**Background**

Many households keep two bicycles outdoors and have no garage. They need a small lockable metal garden shed, bought as a flat pack, that keeps two bicycles dry and lets either be rolled in without lifting. It stands in a garden or yard on a level concrete slab, at least 100 mm thick, which the buyer provides. Its back and one side often run along a boundary.

**Goals**

- Hold two bicycles, each up to 1.8 m long, 1.1 m high, 700 mm across the handlebars and 25 kg, with 28-inch wheels and tyres up to 60 mm wide.
- Keep them upright without a stand.
- Lock with a key, and stay shut against a 300 N pull at the handle.
- Go together in a day: two people, a cordless driver, spanners and a hammer drill.
- Sell for no more than 900 euros.

**Constraints**

- Volume: 20,000 a year.
- Overall size: at most 1.6 m wide, 2.2 m deep and 1.8 m high, the height of a common garden fence.
- Mass: at most 65 kg without bicycles.
- Roof: carries 300 N spread over it. Nobody is meant to stand on it.
- Wind: stays on its slab, undamaged, in gusts of 20 m/s at its own height, with the doors shut.
- Rain mustn't run off over the back or the sides.
- Ten years in rain and frost without rusting through.

The maker is a general sheet-metal firm. It has laser cutting, press brakes, welding, powder and wet painting, tube and rod bending, roll-forming lines for strip up to 250 mm wide, and presses with beds up to 1.7 m by 0.75 m. Its suppliers cover mouldings, castings, extrusions, timber, springs, locks, plating and fasteners.

---

**What the brief asks in numbers**

- A 20 m/s gust presses with 0.5 x 1.25 x 20² = 250 Pa. On 2.8 m² of roof that is 700 N of lift.
- The 300 N roof load is only 107 Pa, so wind governs the shell.
- A bicycle puts up to 250 N on whatever carries it.

**1. Two handlebars in one narrow shed**

Side by side at one level, two 700 mm handlebars with three 50 mm gaps need 1,550 mm inside. Walls and roof overhang add about 155, which makes 1,705 and breaks the 1.6 m limit. Staggering the bicycles lengthwise by 300 mm needs 1,800 + 300 + 120 = 2,220 mm, over the depth limit.

So I overlap the handlebars at different heights. The wheel channels lie 400 mm apart; the left climbs 13° and the right 6°. Parked, the front hubs should differ by about 120 mm, an estimate to be tested. The shed is 1,288 mm wide and 1,890 deep over the walls.

**2. A doorway for 1,100 mm of handlebars**

The parked handlebars span 400 + 700 = 1,100 mm, so the opening is 1,200 wide. It is 1,331 high, because the channel lifts a bicycle while its handlebars pass the header.

- Sliding doors would uncover half, 600 mm, less than one handlebar.
- A single leaf would need 1.2 m of yard to swing in.
- Two outward leaves, each 605 mm wide, win.

**3. Rain goes to the front**

A gable sheds water over the sides or the back, which the brief forbids. A single slope toward the doors remains. At 12° the rear edge would rise to about 1.42 + 1.98 x tan 12° = 1.84 m, too high. I take 4.3° and seal the cross lap: the rear row of roof sheets lies 200 mm over the front row on two beads of butyl tape.

**4. Thin ribbed skin as structure**

The skin covers about 11.9 m². Flat 0.8 mm steel would weigh 75 kg by itself, and 2.5 times as much steel doesn't suit a 900 euro price. Galvanised sheet of 0.3 mm weighs about 30 kg, and ribs 10 mm deep at 100 mm pitch make it stiff enough. Under 250 Pa the rear wall, spanning 1,483 mm, sees 6,870 N·mm per rib, on a section modulus of 77 mm³: about 90 MPa, of the 140 usually taken as DX51D's yield.

Narrow 20 mm lands lie on the frame and take the screws. Sheets up to 650 mm wide are too wide for the roll-forming lines, so they are cut, pressed between matched dies, trimmed, pierced and painted. The press bed also sets the splits: three sheets a side, two at the rear, and two rows of three on the roof.

**5. A frame of open rolled sections**

Rails, posts, jambs, beams and header are 0.8 mm galvanised strip, punched flat and then rolled. Such sections suit 20,000 a year and pack flat. Hems of 5 mm turn the edges of jambs, header and beams away from hands and heads.

- Wall sheets hang outside the base rails' upright legs, ending 1 mm above a ledge, so water runs down outside.
- Two C-shaped beams, 42 mm deep, carry the roof lap. Each takes about 75 N of the 300: 75 x 1,262 / 8 = 11,800 N·mm, about 10 MPa.

**6. Holding it to the slab**

A 1.5 mm gusset in each corner joins the base and takes an M8 sleeve anchor. A fifth and sixth anchor stand midway along the side rails. That halves their free span and cuts the bending moment from uplift to about a quarter. In a side gust, overturning and lift less dead weight leave (530 + 455 - 365) N·m, over 1.2 m and three anchors: about 170 N each.

**7. Leaves that can't sag or be lifted off**

Each leaf is a ribbed skin inside four 0.6 mm channels. Two diagonal braces run from the hinge-side corners to the middle of the free edge. The hinges are bought, with riveted pins, and are riveted to jamb and leaf at the factory, so the buyer needs no rivet tool. The left leaf shuts first; a strip on the right leaf traps it.

**8. One handle, two bolts**

A single latch at mid-height would leave the thin leaf's corners free to be pulled out. A crank therefore drives 6 mm rods up and down. With rods 15 mm off the spindle and 28° of swing each way, travel is 2 x 15 x tan 28° = 16 mm. The gap to header and threshold is 6, so each bolt enters by about 10.

The slots are 18 x 9 mm, so a leaf may hang 6 mm to either side. A bought cam lock blocks the crank's tail, and a friction spring holds the handle.

**9. A rack without straps**

Each wheel channel is 65 mm wide inside. Its front end is screwed to a seat on the threshold. At the rear the front wheel rolls over a 12 mm aluminium tube and sinks toward a cradle and an upright, between two struts. With 250 N at mid-span, 250 x 1,312 / 4 = 82,000 N·mm gives about 35 MPa in the longer channel. Half a bicycle at the seat's inner end, 125 N at 28 mm, gives about 155 MPa at its bend.

**Making**

- Ribbed sheets: pressed, pierced and painted. The outer roof sheet comes in two hands from one section; each serves both rows.
- Long sections: punched and roll-formed, with holes clear of bends. Posts, jambs, trims, door channels, meeting strip, wheel channels and cradles are also painted.
- Gussets, cleats, seats, guides and lock cover: progressive die, with the holes pierced before bending. Flat lock plates and crank: blanked.
- Handle and shoot bolts: bent from rod and zinc-plated.
- Corner caps: moulded in ASA, with draft.
- Wheel bars: sawn from tube. Name plate: blanked from aluminium strip. Friction spring: coiled from stainless wire.
- Bought: hinges, cam lock, anchors, tape, spacers, spring pins, screws, nuts, washers and rivets.

**Assembly on site**

1. Lay the base on blocks, fit the rail seats and gussets, and square it.
2. Stand the corner posts, rear side sheets and back sheets; add top rails and cross rail.
3. Add the other side sheets.
4. Fit the jambs with their leaves, then the header. Check the swing, lower the shed and anchor it.
5. Fit uprights, cradles, wheel channels, bars and struts.
6. Fit cleats and beams, the front roof row, the tape and the rear row.
7. Fit trims, caps and name plate.

**Check against the brief**

- Size: met, 1,422 x 1,982 x about 1,575 mm.
- Mass: not shown. 57 to 59 kg by estimate is too near 65 until paint and the thickest gauge are summed in.
- Bicycle length, height and tyres: met; 1,850 mm of length still clears the shut doors by about 10, and 1,100 of height passes the header at 1,361 and, raised by at most 328, the roof beams at 1,438. Handlebar overlap: to be tested.
- Rolling in: to be tested. A 25 kg bicycle needs 245 x sin 13° = 55 N up the steep channel, and more over the bar.
- Staying upright: to be tested. Only weight holds the wheel in.
- 25 kg a bicycle: met for the channel, at 35 MPa of 140, but missed by the seat at 155. It must go from 1.5 to 2 mm, for about 88. Bar, struts and cradle are to be tested.
- Roof load: met, about 13 MPa in the sheet and 10 in the beams, of 140. No snow rating is claimed, and a load on a small patch may dent the roof from about 100 N.
- Wind: to be tested. The rear base rail is held only near its ends and reaches about 140 MPa, all of its yield; it needs an anchor midway, like the side rails.
- Key: met, by the cam lock.
- 300 N pull: to be tested. The bolts see only about 65 MPa, but the thin leaf may give: alone, its lock stile would see about 280. The skin's share must be worked out, or the stile thickened.
- Rain off back and sides: met. It drips in front of the doors, and the base isn't sealed to the slab. So dry bicycles aren't shown: the base needs a sealing strip, then a spray test.
- Ten years: open. The zinc's thickness isn't set, and has to be worked out for the wet foot of the base.
- Assembly in a day: to be tested. The trims go on after anchoring; how to reach them beside a boundary isn't settled and must be.
- Price: not costed. Thin skin, shared sections, repeated pieces and the missing floor serve it; pressing the sheets works against it.

Trade-offs I accept:

- A hard thumb dents the walls.
- Tapping screws hold in 0.8 mm, less than one thread pitch.

Two things I don't accept. Wall screws can be undone from outside, so the lock only deters; every screw and bolt within reach when the doors are shut, the lock's two included, needs a head that common drivers don't fit. And the doors mustn't be left open in wind, yet a gust can slam a leaf on whoever is wheeling a bicycle through. Safe loading in wind is missed until each leaf gets a stay that holds it open, which the model still lacks. A 20 m/s gust puts 250 x 0.605 x 1.35 = 204 N on an open leaf, or 64 N·m about its hinge pin. No part of a jamb lies more than 45 mm from the pin, and there a stay would take over 1,400 N. So it has to reach the header or the threshold; 200 mm from the pin it takes at least 320 N. Before release I must work out how thin strip carries that, how the stay holds a leaf at 90° beside a boundary, and where it folds away, clear of handlebars, feet and heads.

design.py (build123d, millimetres) builds the pieces and their assembly, and ends with product, the parts list, where each made piece names the folder of its shop programs. Its other words: bodies: what moves as one, the first standing still; joins: how the copies of a body hold; joints: a tree, each at 0 in the pose drawn; after: joints that move first; holds_by: the pair that keeps a setting, or hand, or load; stops: copies that meet at the end of a range; loops: pins that close a linkage; springs: their two ends; order: each copy with the way it comes from, and how far; show: about six seconds of the product at work; stands: false if it is held, hung or bolted down; mounted: what a wall, door or bench holds; along: threaded on before the wire is fixed; carries: the load of its use; yearly: how many are made in a year; spec: the ratings, loads, sizes and flows of such a product. Part 1 of 2:

FILE: design.py
"""Flat-pack steel shed for two bicycles: pent roof, double doors, two-point lock and wheel rails."""
from math import atan, cos, degrees, radians, sin, sqrt, tan

from build123d import *


# Stock
SKIN = 0.3
TRIM = 0.6  # door channels, braces, guides and roof trims
FRAME = 0.8  # rails, posts, beams and rack
PLATE = 1.5  # gussets, brackets and face plate
PILOT, PLATE_PILOT = 3, 3.2  # for ST4.2 threads, which hold about 570 N in the frame's plain holes
CLEAR, SNUG = 5.5, 4.5  # for ST4.2 and M4 shanks; the snug holes line up the lock's plates, and bear hexagon heads
RIVET_HOLE, RIVET_CLEAR = 3.3, 4  # for 3.2 blind rivets: at the blind end, and in the pieces above it
HEM = 5  # the edges of jambs, header, beams and meeting strip are turned away from hands and heads
SEAL = 1  # rubber washers of 1.25, as squeezed

# Ribs: a narrow land that lies on the frame, and a wide crest with a shallow flute
PITCH, RIB, LAND = 100, 10, 20
FLUTE, FLUTE_DEEP, FLUTE_SIDE = 20, 1.2, 2
LAP = 9  # a wall sheet ends this far past the middle of its last land
LEDGE = RIB + SKIN

# Walls
WALL_X, DEPTH = 644, 1890  # over the crests
MID_Y = DEPTH / 2
INNER_X, INNER_Y = WALL_X - LEDGE - FRAME, DEPTH - LEDGE - FRAME  # inside the rails
SIDE_END, SIDE_LAP, REAR_END = 941, 300, 641  # edges of the sheets, from the middle of their wall
BASE_H, BASE_LEDGE, BASE_FOOT, BASE_SCREW_Z = 30, 16, 35, 23.5
SIDE_RAIL_END, REAR_RAIL_END, TOP_RAIL_V = 942, 632, (-940, 946)
TOP_W, TOP_FACE, TOP_H, TOP_SCREW = 30, 42, 58, 51  # top rails, down from the roof
CROSS_Z = 880  # rear cross rail
POST_LEG, POST_H, POST_SCREW = 30, 1540, 19
FOOT_SCREW_Z, STITCH_Z = 6, 768
GUSSET, GUSSET_HOLES, GUSSET_ROOT, GUSSET_TIP, GUSSET_FLANGE = 95, (55, 85), 5, 13, 42
ANCHOR_IN, ANCHOR_SIDE, ANCHOR_D, ANCHOR_L = 38, 24, 10, 40  # M8 sleeve anchors, in the corners and midway along each side

# Doorway
JAMB_H, JAMB_X, JAMB_LIP, JAMB_NOTCH = 1388, 613, 600, 14
STOP_Y, TREAD, SILL_Y = 21.8, 13, 32  # the step that the leaves shut against
SOFFIT_Z = JAMB_H - TREAD
JAMB_FACE_SCREW, JAMB_LIP_SCREW = 624, (607, 20.5)

# Roof: u runs across it and v up the slope, from its middle
SLOPE, ROOF_Y, ROOF_Z = 4.3, 940, 1486
ROOF_U, ROOF_V, ROOF_GAP = 708, 990, 2  # outside the trims; from there to the sheets' edges
DRAIN = 9  # the sheets end so far short of the end trims: the water falls through there
ROOF_LAP_U, ROOF_LAP_V = (94, 128), 100  # the rear row lies 200 over the front row
TAPE_W, TAPE_T, TAPE_U = 20, 0.8, 680  # two beads of butyl tape seal that lap; 1 thick, drawn as squeezed
ROOF_LANDS, EAVES_V, VERGE_V = (50, 250, 450, 650), 932, 500  # the roof's screws; the outermost go into the side top rails
BEAM_V, BEAM_W, BEAM_H = 60, 30, TOP_FACE  # both beams lie under the lap
CLEAT_W, CLEAT_L, CLEAT_H, CLEAT_BEAM, CLEAT_RAIL = 36, 34, 17, 24, 10
TRIM_W, TRIM_H, TRIM_LIP, TRIM_BOLT = 24, 32, 8, 17
TRIM_BOLTS_V, TRIM_BOLT_U = (120, 540), 520
CAP, CAP_H, CAP_WALL, CAP_DRAFT = 36, 35, 2, 1.5
LABEL = (40, 17, 0.5)

# Leaves, drawn shut: x from the middle of the doorway, y inward, z from half height
DOOR_W, DOOR_H, DOOR_GAP = 605, 1350, 3
SPACER = 15
DOOR_T = TRIM + SKIN + SPACER
DOOR_X = DOOR_GAP + DOOR_W
OUTER_FLANGE, STILE_FLANGE, RAIL_FLANGE = 60, 26, 30
SKIN_W, SKIN_H = 6 * PITCH, DOOR_H - 4
SKIN_X = DOOR_GAP + (DOOR_W - SKIN_W) / 2
CORNER_RIVET, SKIN_RIVET = (18, 21), (40, 45)  # in from the sides, and from top and bottom
BRACE_START, BRACE_ANGLE, BRACE_L, BRACE_END = (20, 53), 48.5, 808, 8  # from rivet to rivet, and past them
STRIP_W, STRIP_RIVETS = 18, (-632, -432, -232, -32, 168, 436, 632)
HINGE_X, HINGE_Z, HINGE_L, KNUCKLE, HINGE_PIN, HINGE_T = 618, 464, 90, 8, 5, 1.5
BUTT_W, STRAP_W = 20, 50
BUTT_RIVET, STRAP_RIVET, TAIL_RIVET = (12, 35), (36, 17), 85  # from the pin; the middle pair stands where the rivet tool clears the jamb
OPEN = {"right": 162, "left": 174}
OPEN_MOST = 180 + 2 * degrees(atan((KNUCKLE / 2 - HINGE_T) / BUTT_W))  # there is no stay: a leaf swings until its straps lie on the butts
SHUT = -degrees(atan((STOP_Y - DOOR_T - TRIM) / (HINGE_X - DOOR_GAP)))

# Lock, seen from inside: x toward the free edge, y up, z inward, about the spindle
LOCK_X, LOCK_Z = 50, 334
SPINDLE, STUD, HANDLE_OUT, HANDLE_L, HANDLE_R = 10, 48, 42, 85, 20
THROW, SWING = 15, 28  # the bolts' offset from the spindle; the crank's swing each way
STROKE = 2 * THROW * tan(radians(SWING))
ROD, ROD_Z, ROD_R, ROD_PIN, ROD_PLAY, DOGLEG = 6, 7.4, 8, 23.5, 0.8, 15
LOCK_T, CRANK_T, CRANK_ARM, CRANK_TAIL, TAIL_W = 2, 4, 17, 65, 12
CRANK_Z = DOOR_T + LOCK_T
CROSS_PIN, CROSS_PIN_L, WASHER_T, END_PLAY = 4, 20, 2, 0.8
CROSS_PINS_Z = (CRANK_Z + CRANK_T / 2, -PLATE - WASHER_T - END_PLAY - CROSS_PIN / 2)  # one drives the crank, one takes a push
SPRING_WIRE, SPRING_D, SPRING_COILS, SPRING_FREE, SPRING_FITTED = 1.8, 17, 2, 16.5, 10  # 85 N: its friction holds the handle
SPRING_Z = CRANK_Z + CRANK_T + WASHER_T
COVER_H, COVER_LEG, COVER_Z, COVER_RIVET = 40, 27, SPRING_Z + SPRING_FITTED, (40, 12)
KEY_Y, BARREL, BARREL_FLATS, BARREL_L, PLUG, CAM_L, CAM_W = -80, 19, 16, 20, 13, 45, 16  # cam lock 19 x 20, cam 45
BLOCK = 41  # the locked cam stands square to the crank's tail, so that forcing the handle can't turn it
LOCK_BOLTS_Y, LOCK_MARGIN = (36, -112), 10
KEEP = (18, 9)  # the slots that the bolts enter: a leaf may hang 6 to either side
GUIDES_Y, GUIDE_L, GUIDE_W, GUIDE_H, GUIDE_RIVET = (266, 70, -150, -934), 18, 21, 12.5, 7

# Rack: the front wheel climbs a rail, rolls over a bar at its end and sinks into a cradle, where its weight holds it in the upright
RACK_X, RACK_SLOPE = 200, {-1: 13, 1: 6}  # the left rail climbs more, so that the handlebars pass
GROOVE, RACK_H, RACK_LIP, RACK_Z = 65, 52, (12, 9), 21  # the groove takes tyres to 64 wide, and bicycles to 1850 long
RACK_W = GROOVE + 2 * FRAME
RACK_L = {-1: 1305, 1: 1330}  # up to the bar
BAR_D, BAR_WALL, BAR_Z, BAR_END = 12, 3, 8, 8
SEAT_W, SEAT_L, SEAT_HOLES = 60, 28, (20, 18, 10)  # across, along the seat, down the leg
CRADLE_W, CRADLE_H, CRADLE_BOLT, CRADLE_FOOT = RACK_W + 2 * FRAME, 36, 24, (22, 45)  # it nests round the rail and in the upright
UPRIGHT_W, UPRIGHT_D, UPRIGHT_SCREW = CRADLE_W + 2 * FRAME, 40, 24
STRUT_L, STRUT_W, STRUT_H, STRUT_END, STRUT_TOP = 630, 20, 12, 9, 14  # the top bolts' heads lie beside the tread, where a tyre is narrow


def roof_z(y):
    return ROOF_Z + (y - ROOF_Y) * tan(radians(SLOPE))


REAR_TOP = roof_z(DEPTH)

# Sections: the corners of one face; the metal lies to the left of the way they run
BASE_RAIL = [(LEDGE, BASE_H), (LEDGE, BASE_LEDGE), (0, BASE_LEDGE), (0, 0), (BASE_FOOT, 0)]
TOP_RAIL = [(-TOP_W, -FRAME), (0, -FRAME), (0, -TOP_FACE), (LEDGE, -TOP_FACE), (LEDGE, -TOP_H)]  # the flange turns outward, under the roof's last land
REAR_TOP_RAIL = [(TOP_W, -TOP_W * tan(radians(SLOPE))), (0, 0), *TOP_RAIL[2:]]
CROSS_RAIL = [(30, 20), (LEDGE, 20), (LEDGE, -15)]
THRESHOLD = [(SILL_Y - 12, 0), (SILL_Y, 0), (SILL_Y, BASE_H), (STOP_Y, BASE_H), (STOP_Y, TREAD), (FRAME, TREAD), (FRAME, 0)]
HEADER = [(y, z - SOFFIT_Z) for y, z in ((28, roof_z(28)), (-FRAME, roof_z(-FRAME)))] + [(-FRAME, 0), (STOP_Y, 0), (STOP_Y, -14), (34, -14), (34, HEM - 14)]
JAMB = [(JAMB_LIP, STOP_Y + HEM), (JAMB_LIP, STOP_Y - FRAME), (JAMB_X, STOP_Y - FRAME), (JAMB_X, 0), (WALL_X + FRAME, 0), (WALL_X + FRAME, POST_LEG)]
POST = [(0, -POST_LEG), (0, 0), (-POST_LEG, 0)]
BEAM = [(-BEAM_W, HEM - BEAM_H), (-BEAM_W, -BEAM_H), (0, -BEAM_H), (0, 0), (-BEAM_W, 0)]
ROOF_TRIM = [(TRIM_W, 0), (0, 0), (0, -TRIM_H), (TRIM_LIP, -TRIM_H)]
STILE = [(STILE_FLANGE, DOOR_T), (0, DOOR_T), (0, 0), (OUTER_FLANGE, 0)]
DOOR_RAIL = [(RAIL_FLANGE, DOOR_T + TRIM), (0, DOOR_T + TRIM), (0, -TRIM), (OUTER_FLANGE, -TRIM)]
MEETING_STRIP = [(HEM - STRIP_W, -3.5), (-STRIP_W, -3.5), (-STRIP_W, -1.6), (0, -1.6), (0, DOOR_T)]
BRACE = [(9, -3.9), (5, 0), (-5, 0), (-9, -3.9)]
CLEAT_ANGLE = [(CLEAT_L, 0), (0, 0), (0, -CLEAT_H)]
GUIDE = [(-GUIDE_L / 2, GUIDE_H), (-GUIDE_L / 2, 0), (GUIDE_L / 2, 0), (GUIDE_L / 2, GUIDE_H)]
COVER = [(-16, COVER_Z), (COVER_LEG, COVER_Z), (COVER_LEG, CRANK_Z), (LOCK_X - DOOR_GAP, CRANK_Z)]


def symmetric(half):
    return [(-x, y) for x, y in reversed(half)] + half


WHEEL_RAIL = symmetric([(RACK_W / 2, 0), (RACK_W / 2, RACK_H - FRAME), (RACK_W / 2 + RACK_LIP[0] - FRAME, RACK_H - FRAME),
                        (RACK_W / 2 + RACK_LIP[0] - FRAME, RACK_H - RACK_LIP[1])])
CRADLE, UPRIGHT, STRUT = (symmetric([(w / 2, 0), (w / 2, h)]) for w, h in ((CRADLE_W, CRADLE_H), (UPRIGHT_W, UPRIGHT_D), (STRUT_W, STRUT_H)))


def ribs(start, end, first=0, last=0):
    """The ribbed section between two edges. An edge that laps is set up or down by first or last."""
    points = []
    for land in range(-10 * PITCH, 10 * PITCH, PITCH):
        crest = land + PITCH / 2
        flute = [(crest - FLUTE / 2, RIB), (crest - FLUTE / 2 + FLUTE_SIDE, RIB - FLUTE_DEEP),
                 (crest + FLUTE / 2 - FLUTE_SIDE, RIB - FLUTE_DEEP), (crest + FLUTE / 2, RIB)]
        points += [(land - LAND / 2, 0), (land + LAND / 2, 0), (land + LAND / 2 + RIB, RIB),
                   *(flute if start + PITCH / 2 < crest < end - PITCH / 2 else []), (land + PITCH - LAND / 2 - RIB, RIB)]
    (u0, h0), *middle, (u1, h1) = [p for p in points if start < p[0] < end]
    return [(start, h0 + first), (u0, h0 + first), *middle, (u1, h1 + last), (end, h1 + last)]


SIDE_SHEETS = [ribs(-SIDE_END, LAP - SIDE_LAP), ribs(-SIDE_LAP - LAP, SIDE_LAP + LAP, SKIN, SKIN), ribs(SIDE_LAP - LAP, SIDE_END)]
REAR_SHEETS = [ribs(-REAR_END, LAP), ribs(-LAP, REAR_END, SKIN)]
ROOF_SHEET = ribs(ROOF_LAP_U[0] - PITCH / 2, ROOF_U - ROOF_GAP - PITCH / 2, -SKIN, -SKIN)
ROOF_STRIP = ribs(-ROOF_LAP_U[1] - PITCH / 2, ROOF_LAP_U[1] - PITCH / 2)
LAP_TAPE = [(u, h) for u, h in ribs(-TAPE_U - PITCH / 2, TAPE_U - PITCH / 2) if abs(abs(u + PITCH / 2) - PITCH) > FLUTE / 2]  # no flutes at the side laps
DOOR_SKIN = ribs(0, SKIN_W)


def seat_section(side):
    return [(SEAT_L * cos(radians(RACK_SLOPE[side])), SEAT_L * sin(radians(RACK_SLOPE[side]))), (0, 0), (0, -RACK_Z)]


def frame(origin, x, z):
    return Plane(origin, x, z).location


def spot(origin, facing):
    """A fastener's place: where its head bears, and the way that the head faces."""
    return Plane(origin, z_dir=facing).location


# Places. A rolled piece has its section on x and y, and its length on z. Sides: -1 left, 1 right.
X, Y, Z, SIDES = Vector(1, 0, 0), Vector(0, 1, 0), Vector(0, 0, 1), (-1, 1)
ACROSS, TURNED, FLIPPED = Plane.YZ.location, Rot(0, 0, 180), Rot(0, 180, 0)
SIDE_AT = {s: frame((s * WALL_X, MID_Y, 0), -s * X, s * Y) for s in SIDES}
REAR_AT = frame((0, DEPTH, 0), -Y, -X)
SHEETING = frame((LEDGE, 0, 0), -Z, Y)
POST_AT = [Pos(s * (WALL_X + FRAME), DEPTH + FRAME) * Rot(0, 0, 45 - 45 * s) for s in SIDES]
GUSSET_AT = [Pos(x * INNER_X, y) * Rot(0, 0, 90 * k) for k, (x, y) in enumerate([(-1, SILL_Y), (1, SILL_Y), (1, INNER_Y), (-1, INNER_Y)])]
HEADER_AT = Pos(0, 0, SOFFIT_Z) * ACROSS
JAMB_AT = {"right": Pos(0, 0, JAMB_H / 2), "left": Pos(0, 0, JAMB_H / 2) * FLIPPED}

ROOF = Pos(0, ROOF_Y, ROOF_Z) * Rot(SLOPE, 0, 0)
UP_ROOF = Plane(ROOF).z_dir
HALVES = [ROOF, ROOF * TURNED]  # each half is drawn as the front one
ROWS = [ROOF, HALVES[1] * Pos(0, -EAVES_V) * Rot(degrees(atan((SKIN + TAPE_T) / EAVES_V)), 0, 0) * Pos(0, EAVES_V)]  # the lap lifts the rear row's lower end
TOP_RAIL_AT = {s: ROOF * frame((s * WALL_X, 0, 0), -s * X, s * Y) for s in SIDES}
BEAM_AT = [half * Pos(0, BEAM_W / 2 - BEAM_V) * ACROSS for half in HALVES]
CLEAT_AT = [half * frame((s * INNER_X, -BEAM_V, -BEAM_H), -s * X, s * Y) for half in HALVES for s in SIDES]
ROOF_STRIP_AT = [row * frame((PITCH / 2, 0, 0), X, -Y) for row in ROWS]
ROOF_SHEET_AT = {s: [place * Pos(u, 0) for place in ROOF_STRIP_AT] for s, u in zip(SIDES, (-8 * PITCH, 0))}
TAPE_AT = [ROOF_STRIP_AT[0] * Pos(0, SKIN, s * BEAM_V) for s in SIDES]
END_TRIM_AT = [row * Pos(0, -ROOF_V, LEDGE + TRIM) * ACROSS for row in ROWS]
SIDE_TRIM_AT = {s: [row * frame((s * ROOF_U, 0, RIB + TRIM), -s * X, s * Y) for row in ROWS] for s in SIDES}
CAP_AT = [row * Pos(s * ROOF_U, -ROOF_V, LEDGE + TRIM) * Rot(0, 0, 45 + 45 * s) for row in ROWS for s in SIDES]

HINGE_AT = [Pos(HINGE_X, -KNUCKLE / 2, s * HINGE_Z) for s in SIDES]
LEAF_AT = {hand: JAMB_AT[hand] * Pos(HINGE_X, -KNUCKLE / 2) * Rot(0, 0, OPEN[hand]) * Pos(-HINGE_X, KNUCKLE / 2) for hand in OPEN}
SKIN_AT = frame((SKIN_X + SKIN_W, TRIM + LEDGE, 0), -X, Z)
FREE_STILE_AT, HINGE_STILE_AT = Pos(DOOR_GAP, 0), Pos(DOOR_X, 0) * FLIPPED
DOOR_RAIL_AT = [frame((DOOR_GAP + DOOR_W / 2, 0, s * DOOR_H / 2), -s * Z, s * X) for s in SIDES]
BRACE_AT = [Pos(BRACE_START[0], DOOR_T - TRIM, s * BRACE_START[1]) * Rot(0, 90 - s * BRACE_ANGLE, 0) * Rot(-degrees(atan(TRIM / BRACE_L)), 0, 0)
            for s in SIDES]  # one end lies against the stile's inner flange, and the other against the rail's
LOCK_AT = frame((LOCK_X, 0, LOCK_Z), -X, Y)
GUIDE_AT = [LOCK_AT * frame((THROW, y, TRIM + SKIN), Y, X) for y in GUIDES_Y]
COVER_AT = Plane.XZ.location
LOCK = LEAF_AT["right"] * LOCK_AT
CRANK_AT = LOCK * Pos(0, 0, CRANK_Z) * Rot(0, 0, -SWING)
KEY_AT = LOCK * Pos(0, KEY_Y, -PLATE) * Rot(0, 0, BLOCK) * Rot(180, 0, 0)
UNLOCKED = KEY_AT * Rot(0, 0, 90)
CROSS_PIN_AT = [Pos(0, 0, z) * Rot(0, 0, -SWING) * Rot(90, 0, 0) for z in CROSS_PINS_Z]

RACK_AT = {s: Pos(s * RACK_X, SILL_Y, RACK_Z) * Rot(RACK_SLOPE[s], 0, 0) for s in SIDES}
WHEEL_RAIL_AT = {s: RACK_AT[s] * frame((0, 0, 0), -X, Y) for s in SIDES}
SEAT_AT = {s: Pos(s * RACK_X, SILL_Y, RACK_Z) * ACROSS for s in SIDES}
UPRIGHT_AT = [Pos(s * RACK_X, INNER_Y) * TURNED for s in SIDES]
BAR = {s: (RACK_AT[s] * Pos(0, RACK_L[s], BAR_Z)).position for s in SIDES}
CRADLE_RUN = {s: Vector(s * RACK_X, INNER_Y - CRADLE_FOOT[0], CRADLE_FOOT[1]) - BAR[s] for s in SIDES}
CRADLE_AT = {s: frame(BAR[s], -X, CRADLE_RUN[s]) * Pos(0, -CRADLE_BOLT) for s in SIDES}


def strut_place(side, hand):
    run = INNER_Y - STRUT_TOP - BAR[side].Y
    way = Vector(hand * FRAME, run, sqrt(STRUT_L**2 - run**2))
    return frame(BAR[side] + hand * X * CRADLE_W / 2, (hand * X).cross(way), way)


STRUT_AT = [strut_place(side, hand) for side in SIDES for hand in SIDES]


def wall_screws(wall, lands, laps, height):
    return [wall * spot((LEDGE - SKIN * (1 + (u in laps)), height(u), u), -X) for u in lands]


def under_top_rail(side, u):
    return roof_z(MID_Y + side * u) - TOP_SCREW


# Fastener patterns: each gives the holes in every piece that it passes
SIDE_LANDS, REAR_LANDS, SIDE_LAPS = range(-900, 901, 2 * PITCH), range(-600, 601, 2 * PITCH), (-SIDE_LAP, SIDE_LAP)
SIDE_FOOT = {s: wall_screws(SIDE_AT[s], SIDE_LANDS, SIDE_LAPS, lambda u: BASE_SCREW_Z) for s in SIDES}
SIDE_HEAD = {s: wall_screws(SIDE_AT[s], SIDE_LANDS, SIDE_LAPS, lambda u: under_top_rail(s, u)) for s in SIDES}
REAR_FOOT, REAR_MID, REAR_HEAD = (wall_screws(REAR_AT, REAR_LANDS, [0], lambda u: z) for z in (BASE_SCREW_Z, CROSS_Z, REAR_TOP - TOP_SCREW))
LAP_BOLTS = [p for s in SIDES for p in wall_screws(SIDE_AT[s], SIDE_LAPS, SIDE_LAPS, lambda u: STITCH_Z)]
GUSSET_SCREWS = [g * p for g in GUSSET_AT for d in GUSSET_HOLES for p in (spot((d, PLATE, BASE_SCREW_Z), Y), spot((PLATE, d, BASE_SCREW_Z), X))]
ANCHORS = [g * Pos(ANCHOR_IN, ANCHOR_IN, PLATE) for g in GUSSET_AT] + [Pos(s * (WALL_X - ANCHOR_SIDE), MID_Y, FRAME) for s in SIDES]


def post_spots(z):
    return [post * p for post in POST_AT for p in (spot((0, -POST_SCREW, z), X), spot((-POST_SCREW, 0, z), Y))]


def jamb_front(x, y, z):
    return [spot((s * x, y, z), -Y) for s in SIDES]


def jamb_side(z):
    return [spot((s * (WALL_X + FRAME), POST_SCREW - FRAME, z), s * X) for s in SIDES]


POST_FOOT, POST_BOLTS, POST_HEAD = (post_spots(z) for z in (FOOT_SCREW_Z, STITCH_Z, POST_H - 10))
JAMB_FOOT, JAMB_HEAD = jamb_front(JAMB_FACE_SCREW, 0, FOOT_SCREW_Z) + jamb_side(FOOT_SCREW_Z), jamb_side(JAMB_H - FOOT_SCREW_Z)
HEADER_BOLTS = jamb_front(JAMB_FACE_SCREW, -FRAME, JAMB_H - FOOT_SCREW_Z)
LIP_FOOT, LIP_HEAD = (jamb_front(JAMB_LIP_SCREW[0], STOP_Y - FRAME, z) for z in (JAMB_LIP_SCREW[1], JAMB_H - JAMB_LIP_SCREW[1]))
JAMB_BOLTS = jamb_side(JAMB_H / 2)
CORNER_BOLTS = POST_BOLTS + JAMB_BOLTS
CLEAT_RAIL_SCREWS = [c * spot((PLATE, BEAM_H - TOP_SCREW, s * CLEAT_RAIL), X) for c in CLEAT_AT for s in SIDES]
CLEAT_BEAM_SCREWS = [c * spot((CLEAT_BEAM, -PLATE, 0), -Y) for c in CLEAT_AT]

EDGE_U, EDGE_V, STITCH_U = ROOF_U - TRIM_BOLT, ROOF_V - TRIM_BOLT, ROOF_LAP_U[0] + TRIM_BOLT - ROOF_GAP


def roof_spots(u, vs, z):
    return [row * Pos(s * u, -v, z) for row in ROWS for s in SIDES for v in vs]

ROOF_SCREWS = [spot(p.position, UP_ROOF) for p in (
    *[ROWS[1] * Pos(s * u, v, SKIN) for s in SIDES for u in ROOF_LANDS for v in (-BEAM_V, BEAM_V)],  # through both rows and the tape
    *[p for u in ROOF_LANDS for p in roof_spots(u, [EAVES_V], SKIN)], *roof_spots(ROOF_LANDS[-1], [VERGE_V], SKIN))]
ROOF_LAP_BOLTS = roof_spots(STITCH_U, TRIM_BOLTS_V, LEDGE)
SIDE_TRIM_BOLTS = roof_spots(EDGE_U, TRIM_BOLTS_V, RIB + TRIM)
END_LAP_BOLTS, END_TRIM_BOLTS = (roof_spots(u, [EDGE_V], LEDGE + TRIM) for u in (STITCH_U, TRIM_BOLT_U))
CAP_BOLTS = roof_spots(EDGE_U, [EDGE_V], LEDGE + TRIM + CAP_WALL)
ROOF_BOLTS = ROOF_LAP_BOLTS + SIDE_TRIM_BOLTS + END_LAP_BOLTS + END_TRIM_BOLTS + CAP_BOLTS

UPRIGHT_SCREWS = [u * spot((s * UPRIGHT_SCREW, FRAME, z), Y) for u in UPRIGHT_AT for s in SIDES for z in (BASE_SCREW_Z, CROSS_Z)]
SEAT_SCREWS = [seat * spot((PLATE, -SEAT_HOLES[2], s * SEAT_HOLES[0]), X) for seat in SEAT_AT.values() for s in SIDES]
RACK_SCREWS = [rack * Pos(s * SEAT_HOLES[0], SEAT_HOLES[1], FRAME) for rack in RACK_AT.values() for s in SIDES]
BAR_ENDS = [spot(BAR[side] + s * X * UPRIGHT_W / 2, s * X) for side in SIDES for s in SIDES]
CRADLE_BOLTS = [spot(BAR[side] + CRADLE_RUN[side] + s * X * RACK_W / 2, -s * X) for side in SIDES for s in SIDES]
STRUT_BOLTS = [spot((strut * Pos(0, -FRAME, STRUT_L)).position, -hand * X) for strut, hand in zip(STRUT_AT, 2 * SIDES)]


def leaf_corners(inset, y, facing):
    return [spot((x, y, s * (DOOR_H / 2 - inset[1])), facing) for x in (DOOR_GAP + inset[0], DOOR_X - inset[0]) for s in SIDES]


INNER_RIVETS, OUTER_RIVETS = leaf_corners(CORNER_RIVET, DOOR_T + TRIM, Y), leaf_corners(SKIN_RIVET, -TRIM, -Y)
STILE_RIVETS = [spot((x, 0, 0), -Y) for x in (DOOR_GAP + SKIN_RIVET[0], DOOR_X - SKIN_RIVET[0])]
BRACE_RIVETS = [spot((b * Pos(0, TRIM, z)).position, Y) for b in BRACE_AT for z in (0, BRACE_L)]
HINGE_FACE = KNUCKLE / 2 - HINGE_T
BUTT_RIVETS = [h * spot((BUTT_RIVET[0], HINGE_FACE, s * BUTT_RIVET[1]), -Y) for h in HINGE_AT for s in SIDES]
STRAP_RIVETS = [h * spot((-STRAP_RIVET[0], HINGE_FACE, s * STRAP_RIVET[1]), -Y) for h in HINGE_AT for s in SIDES]
TAIL_RIVETS = [h * spot((-TAIL_RIVET, HINGE_FACE, 0), -Y) for h in HINGE_AT]
MEETING_RIVETS = [spot((DOOR_GAP - TRIM, ROD_Z, z), -X) for z in STRIP_RIVETS]
GUIDE_RIVETS = [LOCK_AT * spot((GUIDE_RIVET, y, 0), -Z) for y in GUIDES_Y]
COVER_RIVETS = [LOCK_AT * Pos(COVER_RIVET[0], s * COVER_RIVET[1], CRANK_Z + LOCK_T) for s in SIDES]
LOCK_BOLTS = [LOCK_AT * spot((0, y, -PLATE), -Z) for y in LOCK_BOLTS_Y]
KEEP_AT = (LOCK_X - THROW, ROD_Z + (HINGE_X - LOCK_X + THROW) * sin(radians(-SHUT)))


def bend_radii(points, t, radius):
    """The radius of the section's face at each corner: the inner one, or the outer at a turn to the left."""
    turns = [(Vector(b) - Vector(a)).cross(Vector(c) - Vector(b)).Z for a, b, c in zip(points, points[1:], points[2:])]
    return [radius + t * (turn > 0) for turn in turns]


def inner_radius(t):
    return 1 if t == SKIN else t


def formed(points, t, start, end):
    """A length of strip, t thick, formed to a section."""
    with BuildPart() as strip:
        with BuildSketch(Plane.XY.offset(min(start, end))):
            with BuildLine():
                FilletPolyline(*points, radius=bend_radii(points, t, inner_radius(t)))
                offset(amount=t, side=Side.LEFT)
            make_face()
        extrude(amount=abs(end - start), dir=Z)
    return strip.part


def punch(places, spots, d):
    """Holes under a pattern of fasteners, in a piece that stands at each of these places."""
    with Locations(*[place.inverse() * p for place in places for p in spots]):
        Cylinder(d / 2, 8, mode=Mode.SUBTRACT)


def notch(x, y, z):
    """Cuts away what lies within these three ranges."""
    with Locations((sum(x) / 2, sum(y) / 2, sum(z) / 2)):
        Box(*(abs(b - a) for a, b in (x, y, z)), mode=Mode.SUBTRACT)


def keep(place, z):
    """The slot for a shoot bolt, in a piece that stands at this place."""
    with BuildPart() as slot:
        with BuildSketch(Plane(place.inverse() * Pos(*KEEP_AT, z))):
            SlotOverall(*KEEP)
        extrude(amount=2, both=True)
    return slot.part


def base_rail(end, gusset):
    """The foot is cut back where the gussets lie."""
    with BuildPart() as rail:
        add(formed(BASE_RAIL, FRAME, -end, end))
        for s in SIDES:
            notch((LEDGE, BASE_FOOT + 1), (-1, 2), (s * (gusset - GUSSET - 2), s * (end + 1)))
    return rail.part


def make_side_base_rail():
    with BuildPart() as rail:
        add(base_rail(SIDE_RAIL_END, MID_Y - SILL_Y))
        punch([SIDE_AT[1]], SIDE_FOOT[1] + POST_FOOT + JAMB_FOOT, PILOT)
        punch(SIDE_AT.values(), GUSSET_SCREWS, PILOT)
        punch([SIDE_AT[1]], ANCHORS, ANCHOR_D + 0.5)
    return rail.part


def make_rear_base_rail():
    with BuildPart() as rail:
        add(base_rail(REAR_RAIL_END, INNER_X))
        punch([REAR_AT], REAR_FOOT + GUSSET_SCREWS + POST_FOOT + UPRIGHT_SCREWS, PILOT)
    return rail.part


def make_threshold():
    with BuildPart() as threshold:
        add(formed(THRESHOLD, FRAME, -REAR_RAIL_END, REAR_RAIL_END))
        for s in SIDES:  # only the front riser runs on behind the jambs
            notch((0, 40), (TREAD - 2, 40), (s * JAMB_X, s * WALL_X))
            notch((5, 40), (-1, 40), (s * JAMB_X, s * WALL_X))
        punch([ACROSS], JAMB_FOOT + LIP_FOOT + GUSSET_SCREWS + SEAT_SCREWS, PILOT)
        add(keep(ACROSS, TREAD), mode=Mode.SUBTRACT)
    return threshold.part


def make_gusset():
    near = GUSSET_ROOT
    with BuildPart() as gusset:
        with BuildSketch():
            Polygon((near, near), (GUSSET, near), (GUSSET, GUSSET_TIP), (GUSSET_TIP, GUSSET), (near, GUSSET), align=None)
        extrude(amount=PLATE)
        flange = formed([(0, BASE_H), (0, 0), (near, 0)], PLATE, GUSSET_FLANGE, GUSSET)  # it starts past the walls' last screws
        add([ACROSS * flange, mirror(ACROSS * flange, Plane(origin=(0, 0, 0), z_dir=(1, -1, 0)), mode=Mode.PRIVATE)])
        punch(GUSSET_AT[:1], GUSSET_SCREWS, CLEAR)
        punch(GUSSET_AT[:1], ANCHORS, ANCHOR_D + 0.5)
    return gusset.part


def make_side_sheet(side, k):
    place = SIDE_AT[side] * SHEETING
    with BuildPart() as sheet:
        add(formed(SIDE_SHEETS[k], SKIN, BASE_LEDGE + 1, REAR_TOP))
        split(bisect_by=Plane(place.inverse() * ROOF * Pos(0, 0, -TOP_FACE - 1)), keep=Keep.BOTTOM)
        punch([place], SIDE_FOOT[side] + SIDE_HEAD[side] + LAP_BOLTS + CORNER_BOLTS, CLEAR)
    return sheet.part


def make_rear_sheet(k):
    with BuildPart() as sheet:
        add(formed(REAR_SHEETS[k], SKIN, BASE_LEDGE + 1, REAR_TOP - TOP_FACE - 1))
        punch([REAR_AT * SHEETING], REAR_FOOT + REAR_MID + REAR_HEAD + CORNER_BOLTS, CLEAR)
    return sheet.part


def make_corner_post():
    with BuildPart() as post:
        add(formed(POST, FRAME, 0, POST_H))
        punch(POST_AT[:1], POST_FOOT + POST_HEAD + POST_BOLTS, CLEAR)
    return post.part


def make_jamb():
    place = JAMB_AT["right"]
    with BuildPart() as jamb:
        add(formed(JAMB, FRAME, -JAMB_H / 2, JAMB_H / 2))
        for s in SIDES:  # the reveal stands between threshold and header, and its hem clears their steps
            notch((JAMB_LIP - 1, JAMB_X + 3), (-1, 30), (s * (JAMB_H / 2 - JAMB_NOTCH), s * JAMB_H))
            notch((JAMB_LIP - 1, JAMB_LIP + 2 * FRAME + 0.1), (-1, 30), (s * (JAMB_H / 2 - BASE_H - 2), s * JAMB_H))
        punch([place], JAMB_FOOT + HEADER_BOLTS + JAMB_HEAD + LIP_FOOT + LIP_HEAD + JAMB_BOLTS, CLEAR)
        punch([Pos()], BUTT_RIVETS, RIVET_HOLE)
    return jamb.part


def make_header():
    with BuildPart() as header:
        add(formed(HEADER, FRAME, -WALL_X, WALL_X))
        for s in SIDES:  # only the face runs on over the jambs
            notch((-2, 40), (-20, 2), (s * JAMB_X, s * ROOF_U))
            notch((-2, 40), (HEADER[1][1] - 2, 60), (s * JAMB_X, s * ROOF_U))
        punch([HEADER_AT], HEADER_BOLTS, CLEAR)
        punch([HEADER_AT], LIP_HEAD + ROOF_SCREWS, PILOT)
        add(keep(HEADER_AT, SOFFIT_Z), mode=Mode.SUBTRACT)
    return header.part


def make_side_top_rail(side):
    with BuildPart() as rail:
        add(formed(TOP_RAIL, FRAME, *(side * v for v in TOP_RAIL_V)))
        punch([TOP_RAIL_AT[side]], SIDE_HEAD[side] + JAMB_HEAD + POST_HEAD + CLEAT_RAIL_SCREWS + ROOF_SCREWS, PILOT)
    return rail.part


def make_rear_top_rail():
    with BuildPart() as rail:
        add(formed(REAR_TOP_RAIL, FRAME, -REAR_RAIL_END, REAR_RAIL_END))
        punch([REAR_AT * Pos(0, REAR_TOP)], REAR_HEAD + POST_HEAD + ROOF_SCREWS, PILOT)
    return rail.part


def make_cross_rail():
    with BuildPart() as rail:
        add(formed(CROSS_RAIL, FRAME, -JAMB_X, JAMB_X))
        punch([REAR_AT * Pos(0, CROSS_Z)], REAR_MID + UPRIGHT_SCREWS, PILOT)
    return rail.part


def make_roof_beam():
    with BuildPart() as beam:
        add(formed(BEAM, FRAME, 2 - INNER_X, INNER_X - 2))
        punch(BEAM_AT[:1], CLEAT_BEAM_SCREWS + ROOF_SCREWS, PILOT)
    return beam.part


def make_beam_cleat():
    with BuildPart() as cleat:
        add(formed(CLEAT_ANGLE, PLATE, -CLEAT_W / 2, CLEAT_W / 2))
        punch(CLEAT_AT[:1], CLEAT_RAIL_SCREWS + CLEAT_BEAM_SCREWS, CLEAR)
    return cleat.part


def make_roof_sheet(side):
    """Each hand serves its side of the front row, and the other side of the rear row."""
    edge = ROOF_SHEET[-1 if side > 0 else 0][0]
    with BuildPart() as sheet:
        add(formed(ROOF_SHEET, SKIN, -ROOF_LAP_V, ROOF_V - DRAIN))
        # The outer corner in the lap clears the other row's side trim, and tells the hands apart
        notch((edge + side, edge - side * (TRIM_W - 1)), (0, 2 * RIB), (-ROOF_LAP_V - 1, 0))
        punch(ROOF_SHEET_AT[side][:1], ROOF_SCREWS + ROOF_BOLTS, CLEAR)
    return sheet.part


def make_roof_strip():
    with BuildPart() as sheet:
        add(formed(ROOF_STRIP, SKIN, -ROOF_LAP_V, ROOF_V - DRAIN))
        punch(ROOF_STRIP_AT[:1], ROOF_SCREWS + ROOF_BOLTS, CLEAR)
    return sheet.part


def make_end_trim():
    with BuildPart() as trim:
        add(formed(ROOF_TRIM, TRIM, TRIM_W + 1 - ROOF_U, ROOF_U - TRIM_W - 1))
        punch(END_TRIM_AT[:1], END_LAP_BOLTS + END_TRIM_BOLTS, CLEAR)
    return trim.part


def make_side_trim(side):
    with BuildPart() as trim:
        add(formed(ROOF_TRIM, TRIM, -side * (ROOF_V - 1), -side * 0.5))
        punch(SIDE_TRIM_AT[side][:1], SIDE_TRIM_BOLTS + CAP_BOLTS, CLEAR)
    return trim.part


def cap_outside():
    middle = CAP / 2 - CAP_WALL
    with BuildPart() as cap:
        with BuildSketch(Plane.XY.offset(CAP_WALL)):
            with Locations((middle, middle)):
                RectangleRounded(CAP, CAP, CAP_WALL + 1)
        extrude(amount=-CAP_H, taper=-CAP_DRAFT)
        fillet(cap.edges().group_by(Axis.Z)[-1], 1.5)
    return cap.part


def make_corner_cap():
    with BuildPart() as hollow:
        with BuildSketch():
            RectangleRounded(2 * CAP, 2 * CAP, 1, align=Align.MIN)
        extrude(amount=-CAP_H, taper=-CAP_DRAFT)
        fillet(hollow.edges().group_by(Axis.Z)[-1], 0.8)
    with BuildPart() as cap:
        add(cap_outside())
        add(hollow.part, mode=Mode.SUBTRACT)
        with Locations((TRIM_BOLT, TRIM_BOLT)):
            Cylinder(6, 2 * SKIN)  # a pad that bears on the side trim
            Hole(CLEAR / 2)
    return cap.part


def make_name_plate():
    with BuildPart() as plate:
        with BuildSketch():
            RectangleRounded(*LABEL[:2], 1.5)
        extrude(amount=LABEL[2])
    return plate.part


def lock_holes(place):
    punch([place], GUIDE_RIVETS, RIVET_CLEAR)
    punch([place], LOCK_BOLTS, CLEAR)
    punch([place], [LOCK_AT], SPINDLE + 2)
    punch([place], [LOCK_AT * Pos(0, KEY_Y)], BARREL + 0.5)


def make_door_skin(lock):
    with BuildPart() as skin:
        add(formed(DOOR_SKIN, SKIN, -SKIN_H / 2, SKIN_H / 2))
        punch([SKIN_AT], OUTER_RIVETS + STILE_RIVETS + STRAP_RIVETS + TAIL_RIVETS, RIVET_HOLE)
        if lock:
            lock_holes(SKIN_AT)
    return skin.part

def make_stile(kind):
    place = HINGE_STILE_AT if kind == "hinge" else FREE_STILE_AT
    with BuildPart() as stile:
        add(formed(STILE, TRIM, 2 * TRIM - DOOR_H / 2, DOOR_H / 2 - 2 * TRIM))
        punch([place], INNER_RIVETS, RIVET_HOLE)
        punch([place], OUTER_RIVETS + STILE_RIVETS + STRAP_RIVETS + BRACE_RIVETS, RIVET_CLEAR)
        if kind == "lock":
            punch([place], MEETING_RIVETS + [p * Pos(0, 0, -LOCK_T) for p in COVER_RIVETS], RIVET_HOLE)
            lock_holes(place)
    return stile.part


def make_door_rail():
    with BuildPart() as rail:
        add(formed(DOOR_RAIL, TRIM, -DOOR_W / 2, DOOR_W / 2))
        punch(DOOR_RAIL_AT[:1], INNER_RIVETS + OUTER_RIVETS, RIVET_CLEAR)
        punch(DOOR_RAIL_AT, BRACE_RIVETS, RIVET_CLEAR)  # these holes stand at each end, so that it fits top and bottom
        punch(DOOR_RAIL_AT, [Pos(LOCK_X - THROW, ROD_Z, s * DOOR_H / 2) for s in SIDES], ROD + 1)
    return rail.part


def make_brace():
    with BuildPart() as brace:
        add(formed(BRACE, TRIM, -BRACE_END, BRACE_L + BRACE_END))
        punch([Pos()], [spot((0, 0, z), Y) for z in (0, BRACE_L)], RIVET_HOLE)
    return brace.part


def make_meeting_strip():
    with BuildPart() as strip:
        add(formed(MEETING_STRIP, TRIM, -DOOR_H / 2, DOOR_H / 2))
        punch([FREE_STILE_AT], MEETING_RIVETS, RIVET_CLEAR)
    return strip.part


def lock_plate_holes():
    Circle(SPINDLE / 2 + 0.3, mode=Mode.SUBTRACT)
    with Locations(*[(0, y) for y in LOCK_BOLTS_Y]):
        Circle(SNUG / 2, mode=Mode.SUBTRACT)
    barrel = Circle(BARREL / 2 + 0.1, mode=Mode.PRIVATE) & Rectangle(2 * BARREL, BARREL_FLATS + 0.2, mode=Mode.PRIVATE)
    add(Pos(0, KEY_Y) * Rot(0, 0, BLOCK) * barrel, mode=Mode.SUBTRACT)  # two flats keep the cam lock's barrel from turning


def make_face_plate():
    with BuildPart() as plate:
        with BuildSketch():
            with Locations((0, sum(LOCK_BOLTS_Y) / 2)):
                RectangleRounded(28, LOCK_BOLTS_Y[0] - LOCK_BOLTS_Y[1] + 2 * LOCK_MARGIN, 6)
            lock_plate_holes()
        extrude(amount=PLATE)
    return plate.part


def make_lock_plate():
    with BuildPart() as plate:
        with BuildSketch():
            with Locations((LOCK_X - DOOR_GAP, sum(LOCK_BOLTS_Y) / 2)):
                RectangleRounded(72, LOCK_BOLTS_Y[0] - LOCK_BOLTS_Y[1] + 2 * LOCK_MARGIN, 4, align=(Align.MAX, Align.CENTER))
            lock_plate_holes()
            with GridLocations(2 * THROW, 0, 2, 1):  # the slots guide the bolts, and their ends stop them
                SlotOverall(STROKE + ROD, ROD + ROD_PLAY, rotation=90, mode=Mode.SUBTRACT)
        extrude(amount=LOCK_T)
        punch([LOCK_AT * Pos(0, 0, DOOR_T)], [p * Pos(0, 0, -LOCK_T) for p in COVER_RIVETS], RIVET_CLEAR)
    return plate.part


def make_lock_cover():
    with BuildPart() as cover:
        add(formed(COVER, LOCK_T, -COVER_H / 2, COVER_H / 2))
        punch([LOCK_AT * COVER_AT], COVER_RIVETS, RIVET_CLEAR)
        punch([COVER_AT], [Pos(0, 0, COVER_Z)], SPINDLE + 1.5)
    return cover.part


def make_crank():
    reach = THROW / cos(radians(SWING))
    with BuildPart() as crank:
        with BuildSketch() as outline:
            Circle(THROW)
            SlotCenterToCenter(2 * reach, CRANK_ARM)
            with PolarLocations(CRANK_TAIL / 2, 1, BLOCK - SWING - 90):  # the key's cam blocks this tail
                RectangleRounded(CRANK_TAIL, TAIL_W, 2)
            fillet(outline.vertices().filter_by(lambda v: abs(Vector(v).length - THROW) < 0.01 and abs(v.Y) > 1), 2)
            with PolarLocations((THROW + reach) / 2, 2):
                SlotCenterToCenter(reach - THROW, ROD + ROD_PLAY, mode=Mode.SUBTRACT)
            Circle(SPINDLE / 2 + 0.2, mode=Mode.SUBTRACT)
            Rectangle(CROSS_PIN + 0.6, CROSS_PIN_L + 1, mode=Mode.SUBTRACT)
        extrude(amount=CRANK_T)
    return crank.part


HANDLE_PATH = [(0, 0, STUD), (0, 0, -HANDLE_OUT), (0, HANDLE_L, -HANDLE_OUT)]  # upright when unlocked, so that its weight doesn't turn it
UPPER_PATH = [(THROW, -STROKE / 2, ROD_PIN), (THROW, -STROKE / 2, ROD_Z), (THROW, DOOR_H / 2 + 0.5 - LOCK_Z, ROD_Z)]
LOWER_PATH = [(-THROW, STROKE / 2, ROD_PIN), (-THROW, STROKE / 2, ROD_Z), (-THROW, -DOGLEG, ROD_Z), (THROW, -DOGLEG - 2 * THROW, ROD_Z),
              (THROW, -DOOR_H / 2 - 0.5 - LOCK_Z, ROD_Z)]
ROD_CHAMFER = 1


def bent_rod(path, d, radius):
    with BuildPart() as rod:
        with BuildLine():
            line = FilletPolyline(*path, radius=radius)
        with BuildSketch(Plane(line @ 0, z_dir=line % 0)):
            Circle(d / 2)
        sweep()
        chamfer(rod.faces().filter_by(GeomType.PLANE).edges(), ROD_CHAMFER)
    return rod.part


def make_handle():
    with BuildPart() as handle:
        add(bent_rod(HANDLE_PATH, SPINDLE, HANDLE_R))
        with Locations(*CROSS_PIN_AT):
            Cylinder(CROSS_PIN / 2, 2 * SPINDLE, mode=Mode.SUBTRACT)
    return handle.part


def make_upper_bolt():
    return bent_rod(UPPER_PATH, ROD, ROD_R)


def make_lower_bolt():
    return bent_rod(LOWER_PATH, ROD, ROD_R)


def make_friction_spring():
    return make_ring(SPRING_D - 2 * SPRING_WIRE, SPRING_D, SPRING_FITTED)


def make_bolt_guide():
    with BuildPart() as guide:
        add(formed(GUIDE, TRIM, 8 - GUIDE_W, 8))
        with Locations(Pos(0, ROD_Z - TRIM - SKIN) * Rot(0, 90, 0)):
            Cylinder((ROD + ROD_PLAY) / 2, 2 * GUIDE_L, mode=Mode.SUBTRACT)
        punch(GUIDE_AT[:1], GUIDE_RIVETS, RIVET_HOLE)
    return guide.part


def make_wheel_rail(side):
    with BuildPart() as rail:
        add(formed(WHEEL_RAIL, FRAME, 4, RACK_L[side] + BAR_END))
        punch([WHEEL_RAIL_AT[side]], RACK_SCREWS + BAR_ENDS, CLEAR)
    return rail.part


def make_rail_seat(side):
    with BuildPart() as seat:
        add(formed(seat_section(side), PLATE, -SEAT_W / 2, SEAT_W / 2))
        punch([SEAT_AT[side]], SEAT_SCREWS, CLEAR)
        punch([SEAT_AT[side]], RACK_SCREWS, PLATE_PILOT)
    return seat.part


def make_wheel_bar():
    with BuildPart() as bar:
        Cylinder(BAR_D / 2, GROOVE)
        Hole(BAR_D / 2 - BAR_WALL)
    return bar.part


def make_cradle(side):
    with BuildPart() as cradle:
        add(formed(CRADLE, FRAME, -STRUT_END, CRADLE_RUN[side].length + STRUT_END))
        punch([CRADLE_AT[side]], BAR_ENDS, CLEAR)
        punch([CRADLE_AT[side]], CRADLE_BOLTS, SNUG)
    return cradle.part


def make_upright():
    with BuildPart() as upright:
        add(formed(UPRIGHT, FRAME, FRAME, CROSS_Z + 15))
        punch(UPRIGHT_AT[:1], UPRIGHT_SCREWS + REAR_FOOT + REAR_MID + CRADLE_BOLTS, CLEAR)
        punch(UPRIGHT_AT, STRUT_BOLTS, SNUG)
    return upright.part


def make_strut():
    with BuildPart() as strut:
        add(formed(STRUT, FRAME, -STRUT_END, STRUT_L + STRUT_END))
        punch([Pos()], [spot((0, 0, z), Y) for z in (0, STRUT_L)], CLEAR)
    return strut.part


# Bought parts
def turned(*profile):
    with BuildPart() as part:
        with BuildSketch(Plane.XZ):
            Polygon(*profile, align=None)
        revolve(axis=Axis.Z)
    return part.part


def make_ring(bore, outside, height):
    return turned((bore / 2, 0), (outside / 2, 0), (outside / 2, height), (bore / 2, height))


def make_screw(d, length, point, washer=0):
    """A pan head with a cross recess. A sealing washer is drawn as one with its screw"""
    with BuildPart() as screw:
        add(turned((0, washer - length), (point[0] / 2, washer - length), (d / 2, washer + point[1] - length), (d / 2, washer),
                   (4, washer), (4, washer + 1.5), (2.5, washer + 3.1), (0, washer + 3.1)))
        if washer:
            Cylinder(5, washer, align=(Align.CENTER, Align.CENTER, Align.MIN))
        with Locations((0, 0, washer + 3.1)):
            Box(4, 1, 3, mode=Mode.SUBTRACT)
            Box(1, 4, 3, mode=Mode.SUBTRACT)
    return screw.part


def with_hexagon(shank, across, z, height, bore=0):
    with BuildPart() as part:
        add(shank)
        with BuildSketch(Plane.XY.offset(z)):
            RegularPolygon(across / 2, 6, major_radius=False)
            if bore:
                Circle(bore / 2, mode=Mode.SUBTRACT)
        extrude(amount=height)
    return part.part


def make_hexagon_bolt(d, length, across, head):
    return with_hexagon(turned((0, 0), (d / 2, 0), (d / 2, d / 8 - length), (d * 3 / 8, -length), (0, -length)), across, 0, head)


def make_bar_nut():
    return with_hexagon(make_ring(5, 7.5, 6.2), 8, 0, 4.7, bore=5)


def make_flange_nut():  # drawn without its teeth
    return with_hexagon(turned((2, 0), (5, 0), (5, 0.8), (3.5, 1.4), (2, 1.4)), 7, 0, 4.6, bore=4)


def make_lock_nut():
    return with_hexagon(make_ring(BARREL, 21, 3), 22, 0, 3, bore=BARREL)


def make_rivet(grip):
    return turned((0, 1.3), (1.5, 1.2), (3.35, 0.45), (3.35, 0), (1.6, 0), (1.6, -grip), (2.3, -grip), (2.3, -grip - 1.8), (1.5, -grip - 4), (0, -grip - 4))


def make_anchor():  # bolt, washer, sleeve and cone are drawn as one
    r, cone = ANCHOR_D / 2, 6 - ANCHOR_L
    return with_hexagon(turned((0, 1.6), (10, 1.6), (10, 0), (r, 0), (r, cone), (4, cone), (r, -ANCHOR_L), (0, -ANCHOR_L)), 13, 1.6, 5.3)


def make_lap_tape():
    with BuildPart() as tape:
        add(formed(LAP_TAPE, TAPE_T, -TAPE_W / 2, TAPE_W / 2))
        punch(TAPE_AT[:1], ROOF_SCREWS, 4.2)  # the screws pierce it
    return tape.part


def hinge_leaf(outline, knuckles, holes, d):
    with BuildPart() as leaf:
        with BuildSketch(Plane.XZ.offset(-KNUCKLE / 2)):
            Polygon(*outline, align=None)
            for z, length in knuckles:
                with Locations((outline[0][0] / 2, z)):
                    Rectangle(abs(outline[0][0]), length)
            with Locations(*holes):
                Circle(d / 2, mode=Mode.SUBTRACT)
        extrude(amount=HINGE_T, dir=-Y)
        for z, length in knuckles:
            with Locations((0, 0, z)):
                Cylinder(KNUCKLE / 2, length)
        Hole(HINGE_PIN / 2 + 0.05, HINGE_L)
    return leaf.part


def make_hinge_butt():
    edge, end = KNUCKLE / 2 + 0.5, HINGE_L / 2
    return hinge_leaf([(edge, -end), (BUTT_W, 4 - end), (BUTT_W, end - 4), (edge, end)],
                      [(s * (HINGE_L + STRAP_W) / 4, end - STRAP_W / 2) for s in SIDES], [(BUTT_RIVET[0], s * BUTT_RIVET[1]) for s in SIDES], RIVET_CLEAR)


def make_hinge_pin():  # riveted over at both ends by the hinge's maker
    half = [(HINGE_PIN / 2, HINGE_L / 2), (KNUCKLE / 2, HINGE_L / 2), (HINGE_PIN / 2, HINGE_L / 2 + 1.5), (0, HINGE_L / 2 + 1.5)]
    return turned(*[(r, -z) for r, z in reversed(half)], *half)


def make_hinge_strap():
    half = [(-KNUCKLE / 2 - 0.5, STRAP_W / 2), (-STRAP_RIVET[0] - 10, STRAP_W / 2), (-TAIL_RIVET - 10, 9)]
    with BuildPart() as strap:
        add(hinge_leaf(half + [(x, -z) for x, z in reversed(half)], [(0, STRAP_W - 0.2)], [(-STRAP_RIVET[0], s * STRAP_RIVET[1]) for s in SIDES], RIVET_CLEAR))
        with Locations(Pos(-TAIL_RIVET, KNUCKLE / 2) * Rot(90, 0, 0)):
            Cylinder(6, 2 * TRIM)  # a shim washer on the skin, drawn as one with the strap
            Hole(RIVET_CLEAR / 2, 5)
    return strap.part


def make_lock_barrel():
    with BuildPart() as barrel:
        Cylinder(BARREL / 2, BARREL_L, align=(Align.CENTER, Align.CENTER, Align.MAX))
        Box(BARREL, BARREL_FLATS, 2 * BARREL_L, mode=Mode.INTERSECT)
        Cone(11.5, 10.5, 2.5, align=(Align.CENTER, Align.CENTER, Align.MIN))
        Hole(PLUG / 2 + 0.05, 2 * BARREL_L)
    return barrel.part


def make_lock_plug():
    with BuildPart() as plug:
        add(turned((0, 2.5), (PLUG / 2, 2.5), (PLUG / 2, -BARREL_L - 0.2), (0, -BARREL_L - 0.2)))
        with BuildSketch(Plane.YZ):  # the key, which comes out when locked, is drawn as one with the plug
            with Locations((0, 5)):
                Rectangle(9, 6)
            with Locations((0, 16)):
                Ellipse(11, 12)
        extrude(amount=1, both=True)
    return plug.part


def make_lock_cam():  # drawn as one with its screw's head
    with BuildPart() as cam:
        with BuildSketch(Plane.XY.offset(-BARREL_L - 0.2)):
            Circle(CAM_W / 2)
            RectangleRounded(CAM_L, CAM_W, 3, align=(Align.MIN, Align.CENTER))
            Rectangle(CAM_L / 2, CAM_W, align=(Align.MIN, Align.CENTER))
        extrude(amount=-2)
    return with_hexagon(cam.part, 8, -BARREL_L - 2.2, -3.5)


# Fasteners as (piece, stage of assembly, place)
FASTENERS = []


def fasten(piece, stage, spots, grip=None, nut_stage=None):
    FASTENERS.extend((piece, stage, p) for p in spots)
    if grip:
        FASTENERS.extend(("Nut", nut_stage or stage, p * Pos(0, 0, -grip) * FLIPPED) for p in spots)


def side_screws(spots, stage):
    """A rear side sheet's own screws go in at this stage, and the others with the rest of the wall."""
    for p in spots[-1] + spots[1]:
        fasten("Sealing screw", stage if p.position.Y > MID_Y + SIDE_LAP + LAP else "walls", [p])


fasten("Screw", "seats", SEAT_SCREWS)
fasten("Screw", "base", GUSSET_SCREWS)
fasten("Screw", "posts", POST_FOOT)
fasten("Sealing bolt", "corners", POST_BOLTS, FRAME + SKIN)
fasten("Sealing screw", "corners", REAR_FOOT)
side_screws(SIDE_FOOT, "corners")
fasten("Screw", "top rails", POST_HEAD)
fasten("Sealing screw", "top rails", REAR_HEAD + REAR_MID)
side_screws(SIDE_HEAD, "top rails")
fasten("Sealing bolt", "walls", LAP_BOLTS, 2 * SKIN)
fasten("Screw", "jambs", JAMB_FOOT + LIP_FOOT + JAMB_HEAD)
fasten("Sealing bolt", "jambs", JAMB_BOLTS, FRAME + SKIN, "jamb nuts")
fasten("Screw", "header", LIP_HEAD)
fasten("Bolt", "header", HEADER_BOLTS, 2 * FRAME)
fasten("Screw", "uprights", UPRIGHT_SCREWS)
fasten("Hexagon bolt", "cradles", CRADLE_BOLTS, 2 * FRAME)  # a spanner reaches their heads in the groove
fasten("Screw", "rack", RACK_SCREWS)
fasten("Hexagon bolt", "rack", STRUT_BOLTS, 2 * FRAME)
fasten("Screw", "cleats", CLEAT_RAIL_SCREWS)
fasten("Screw", "beams", CLEAT_BEAM_SCREWS)
for p in ROOF_SCREWS:  # the front row is screwed down before the tape is laid, so that a sheet of the wrong hand shows at once
    fasten("Sealing screw", "front row" if p.position.Y < ROOF_Y - ROOF_LAP_V else "roof", [p])
fasten("Sealing bolt", "roof", ROOF_LAP_BOLTS, 2 * SKIN)
fasten("Bolt", "trims", SIDE_TRIM_BOLTS + END_TRIM_BOLTS, TRIM + SKIN)
fasten("Bolt", "trims", END_LAP_BOLTS, TRIM + 2 * SKIN)
fasten("Bolt", "trims", CAP_BOLTS, CAP_WALL + TRIM + 2 * SKIN)
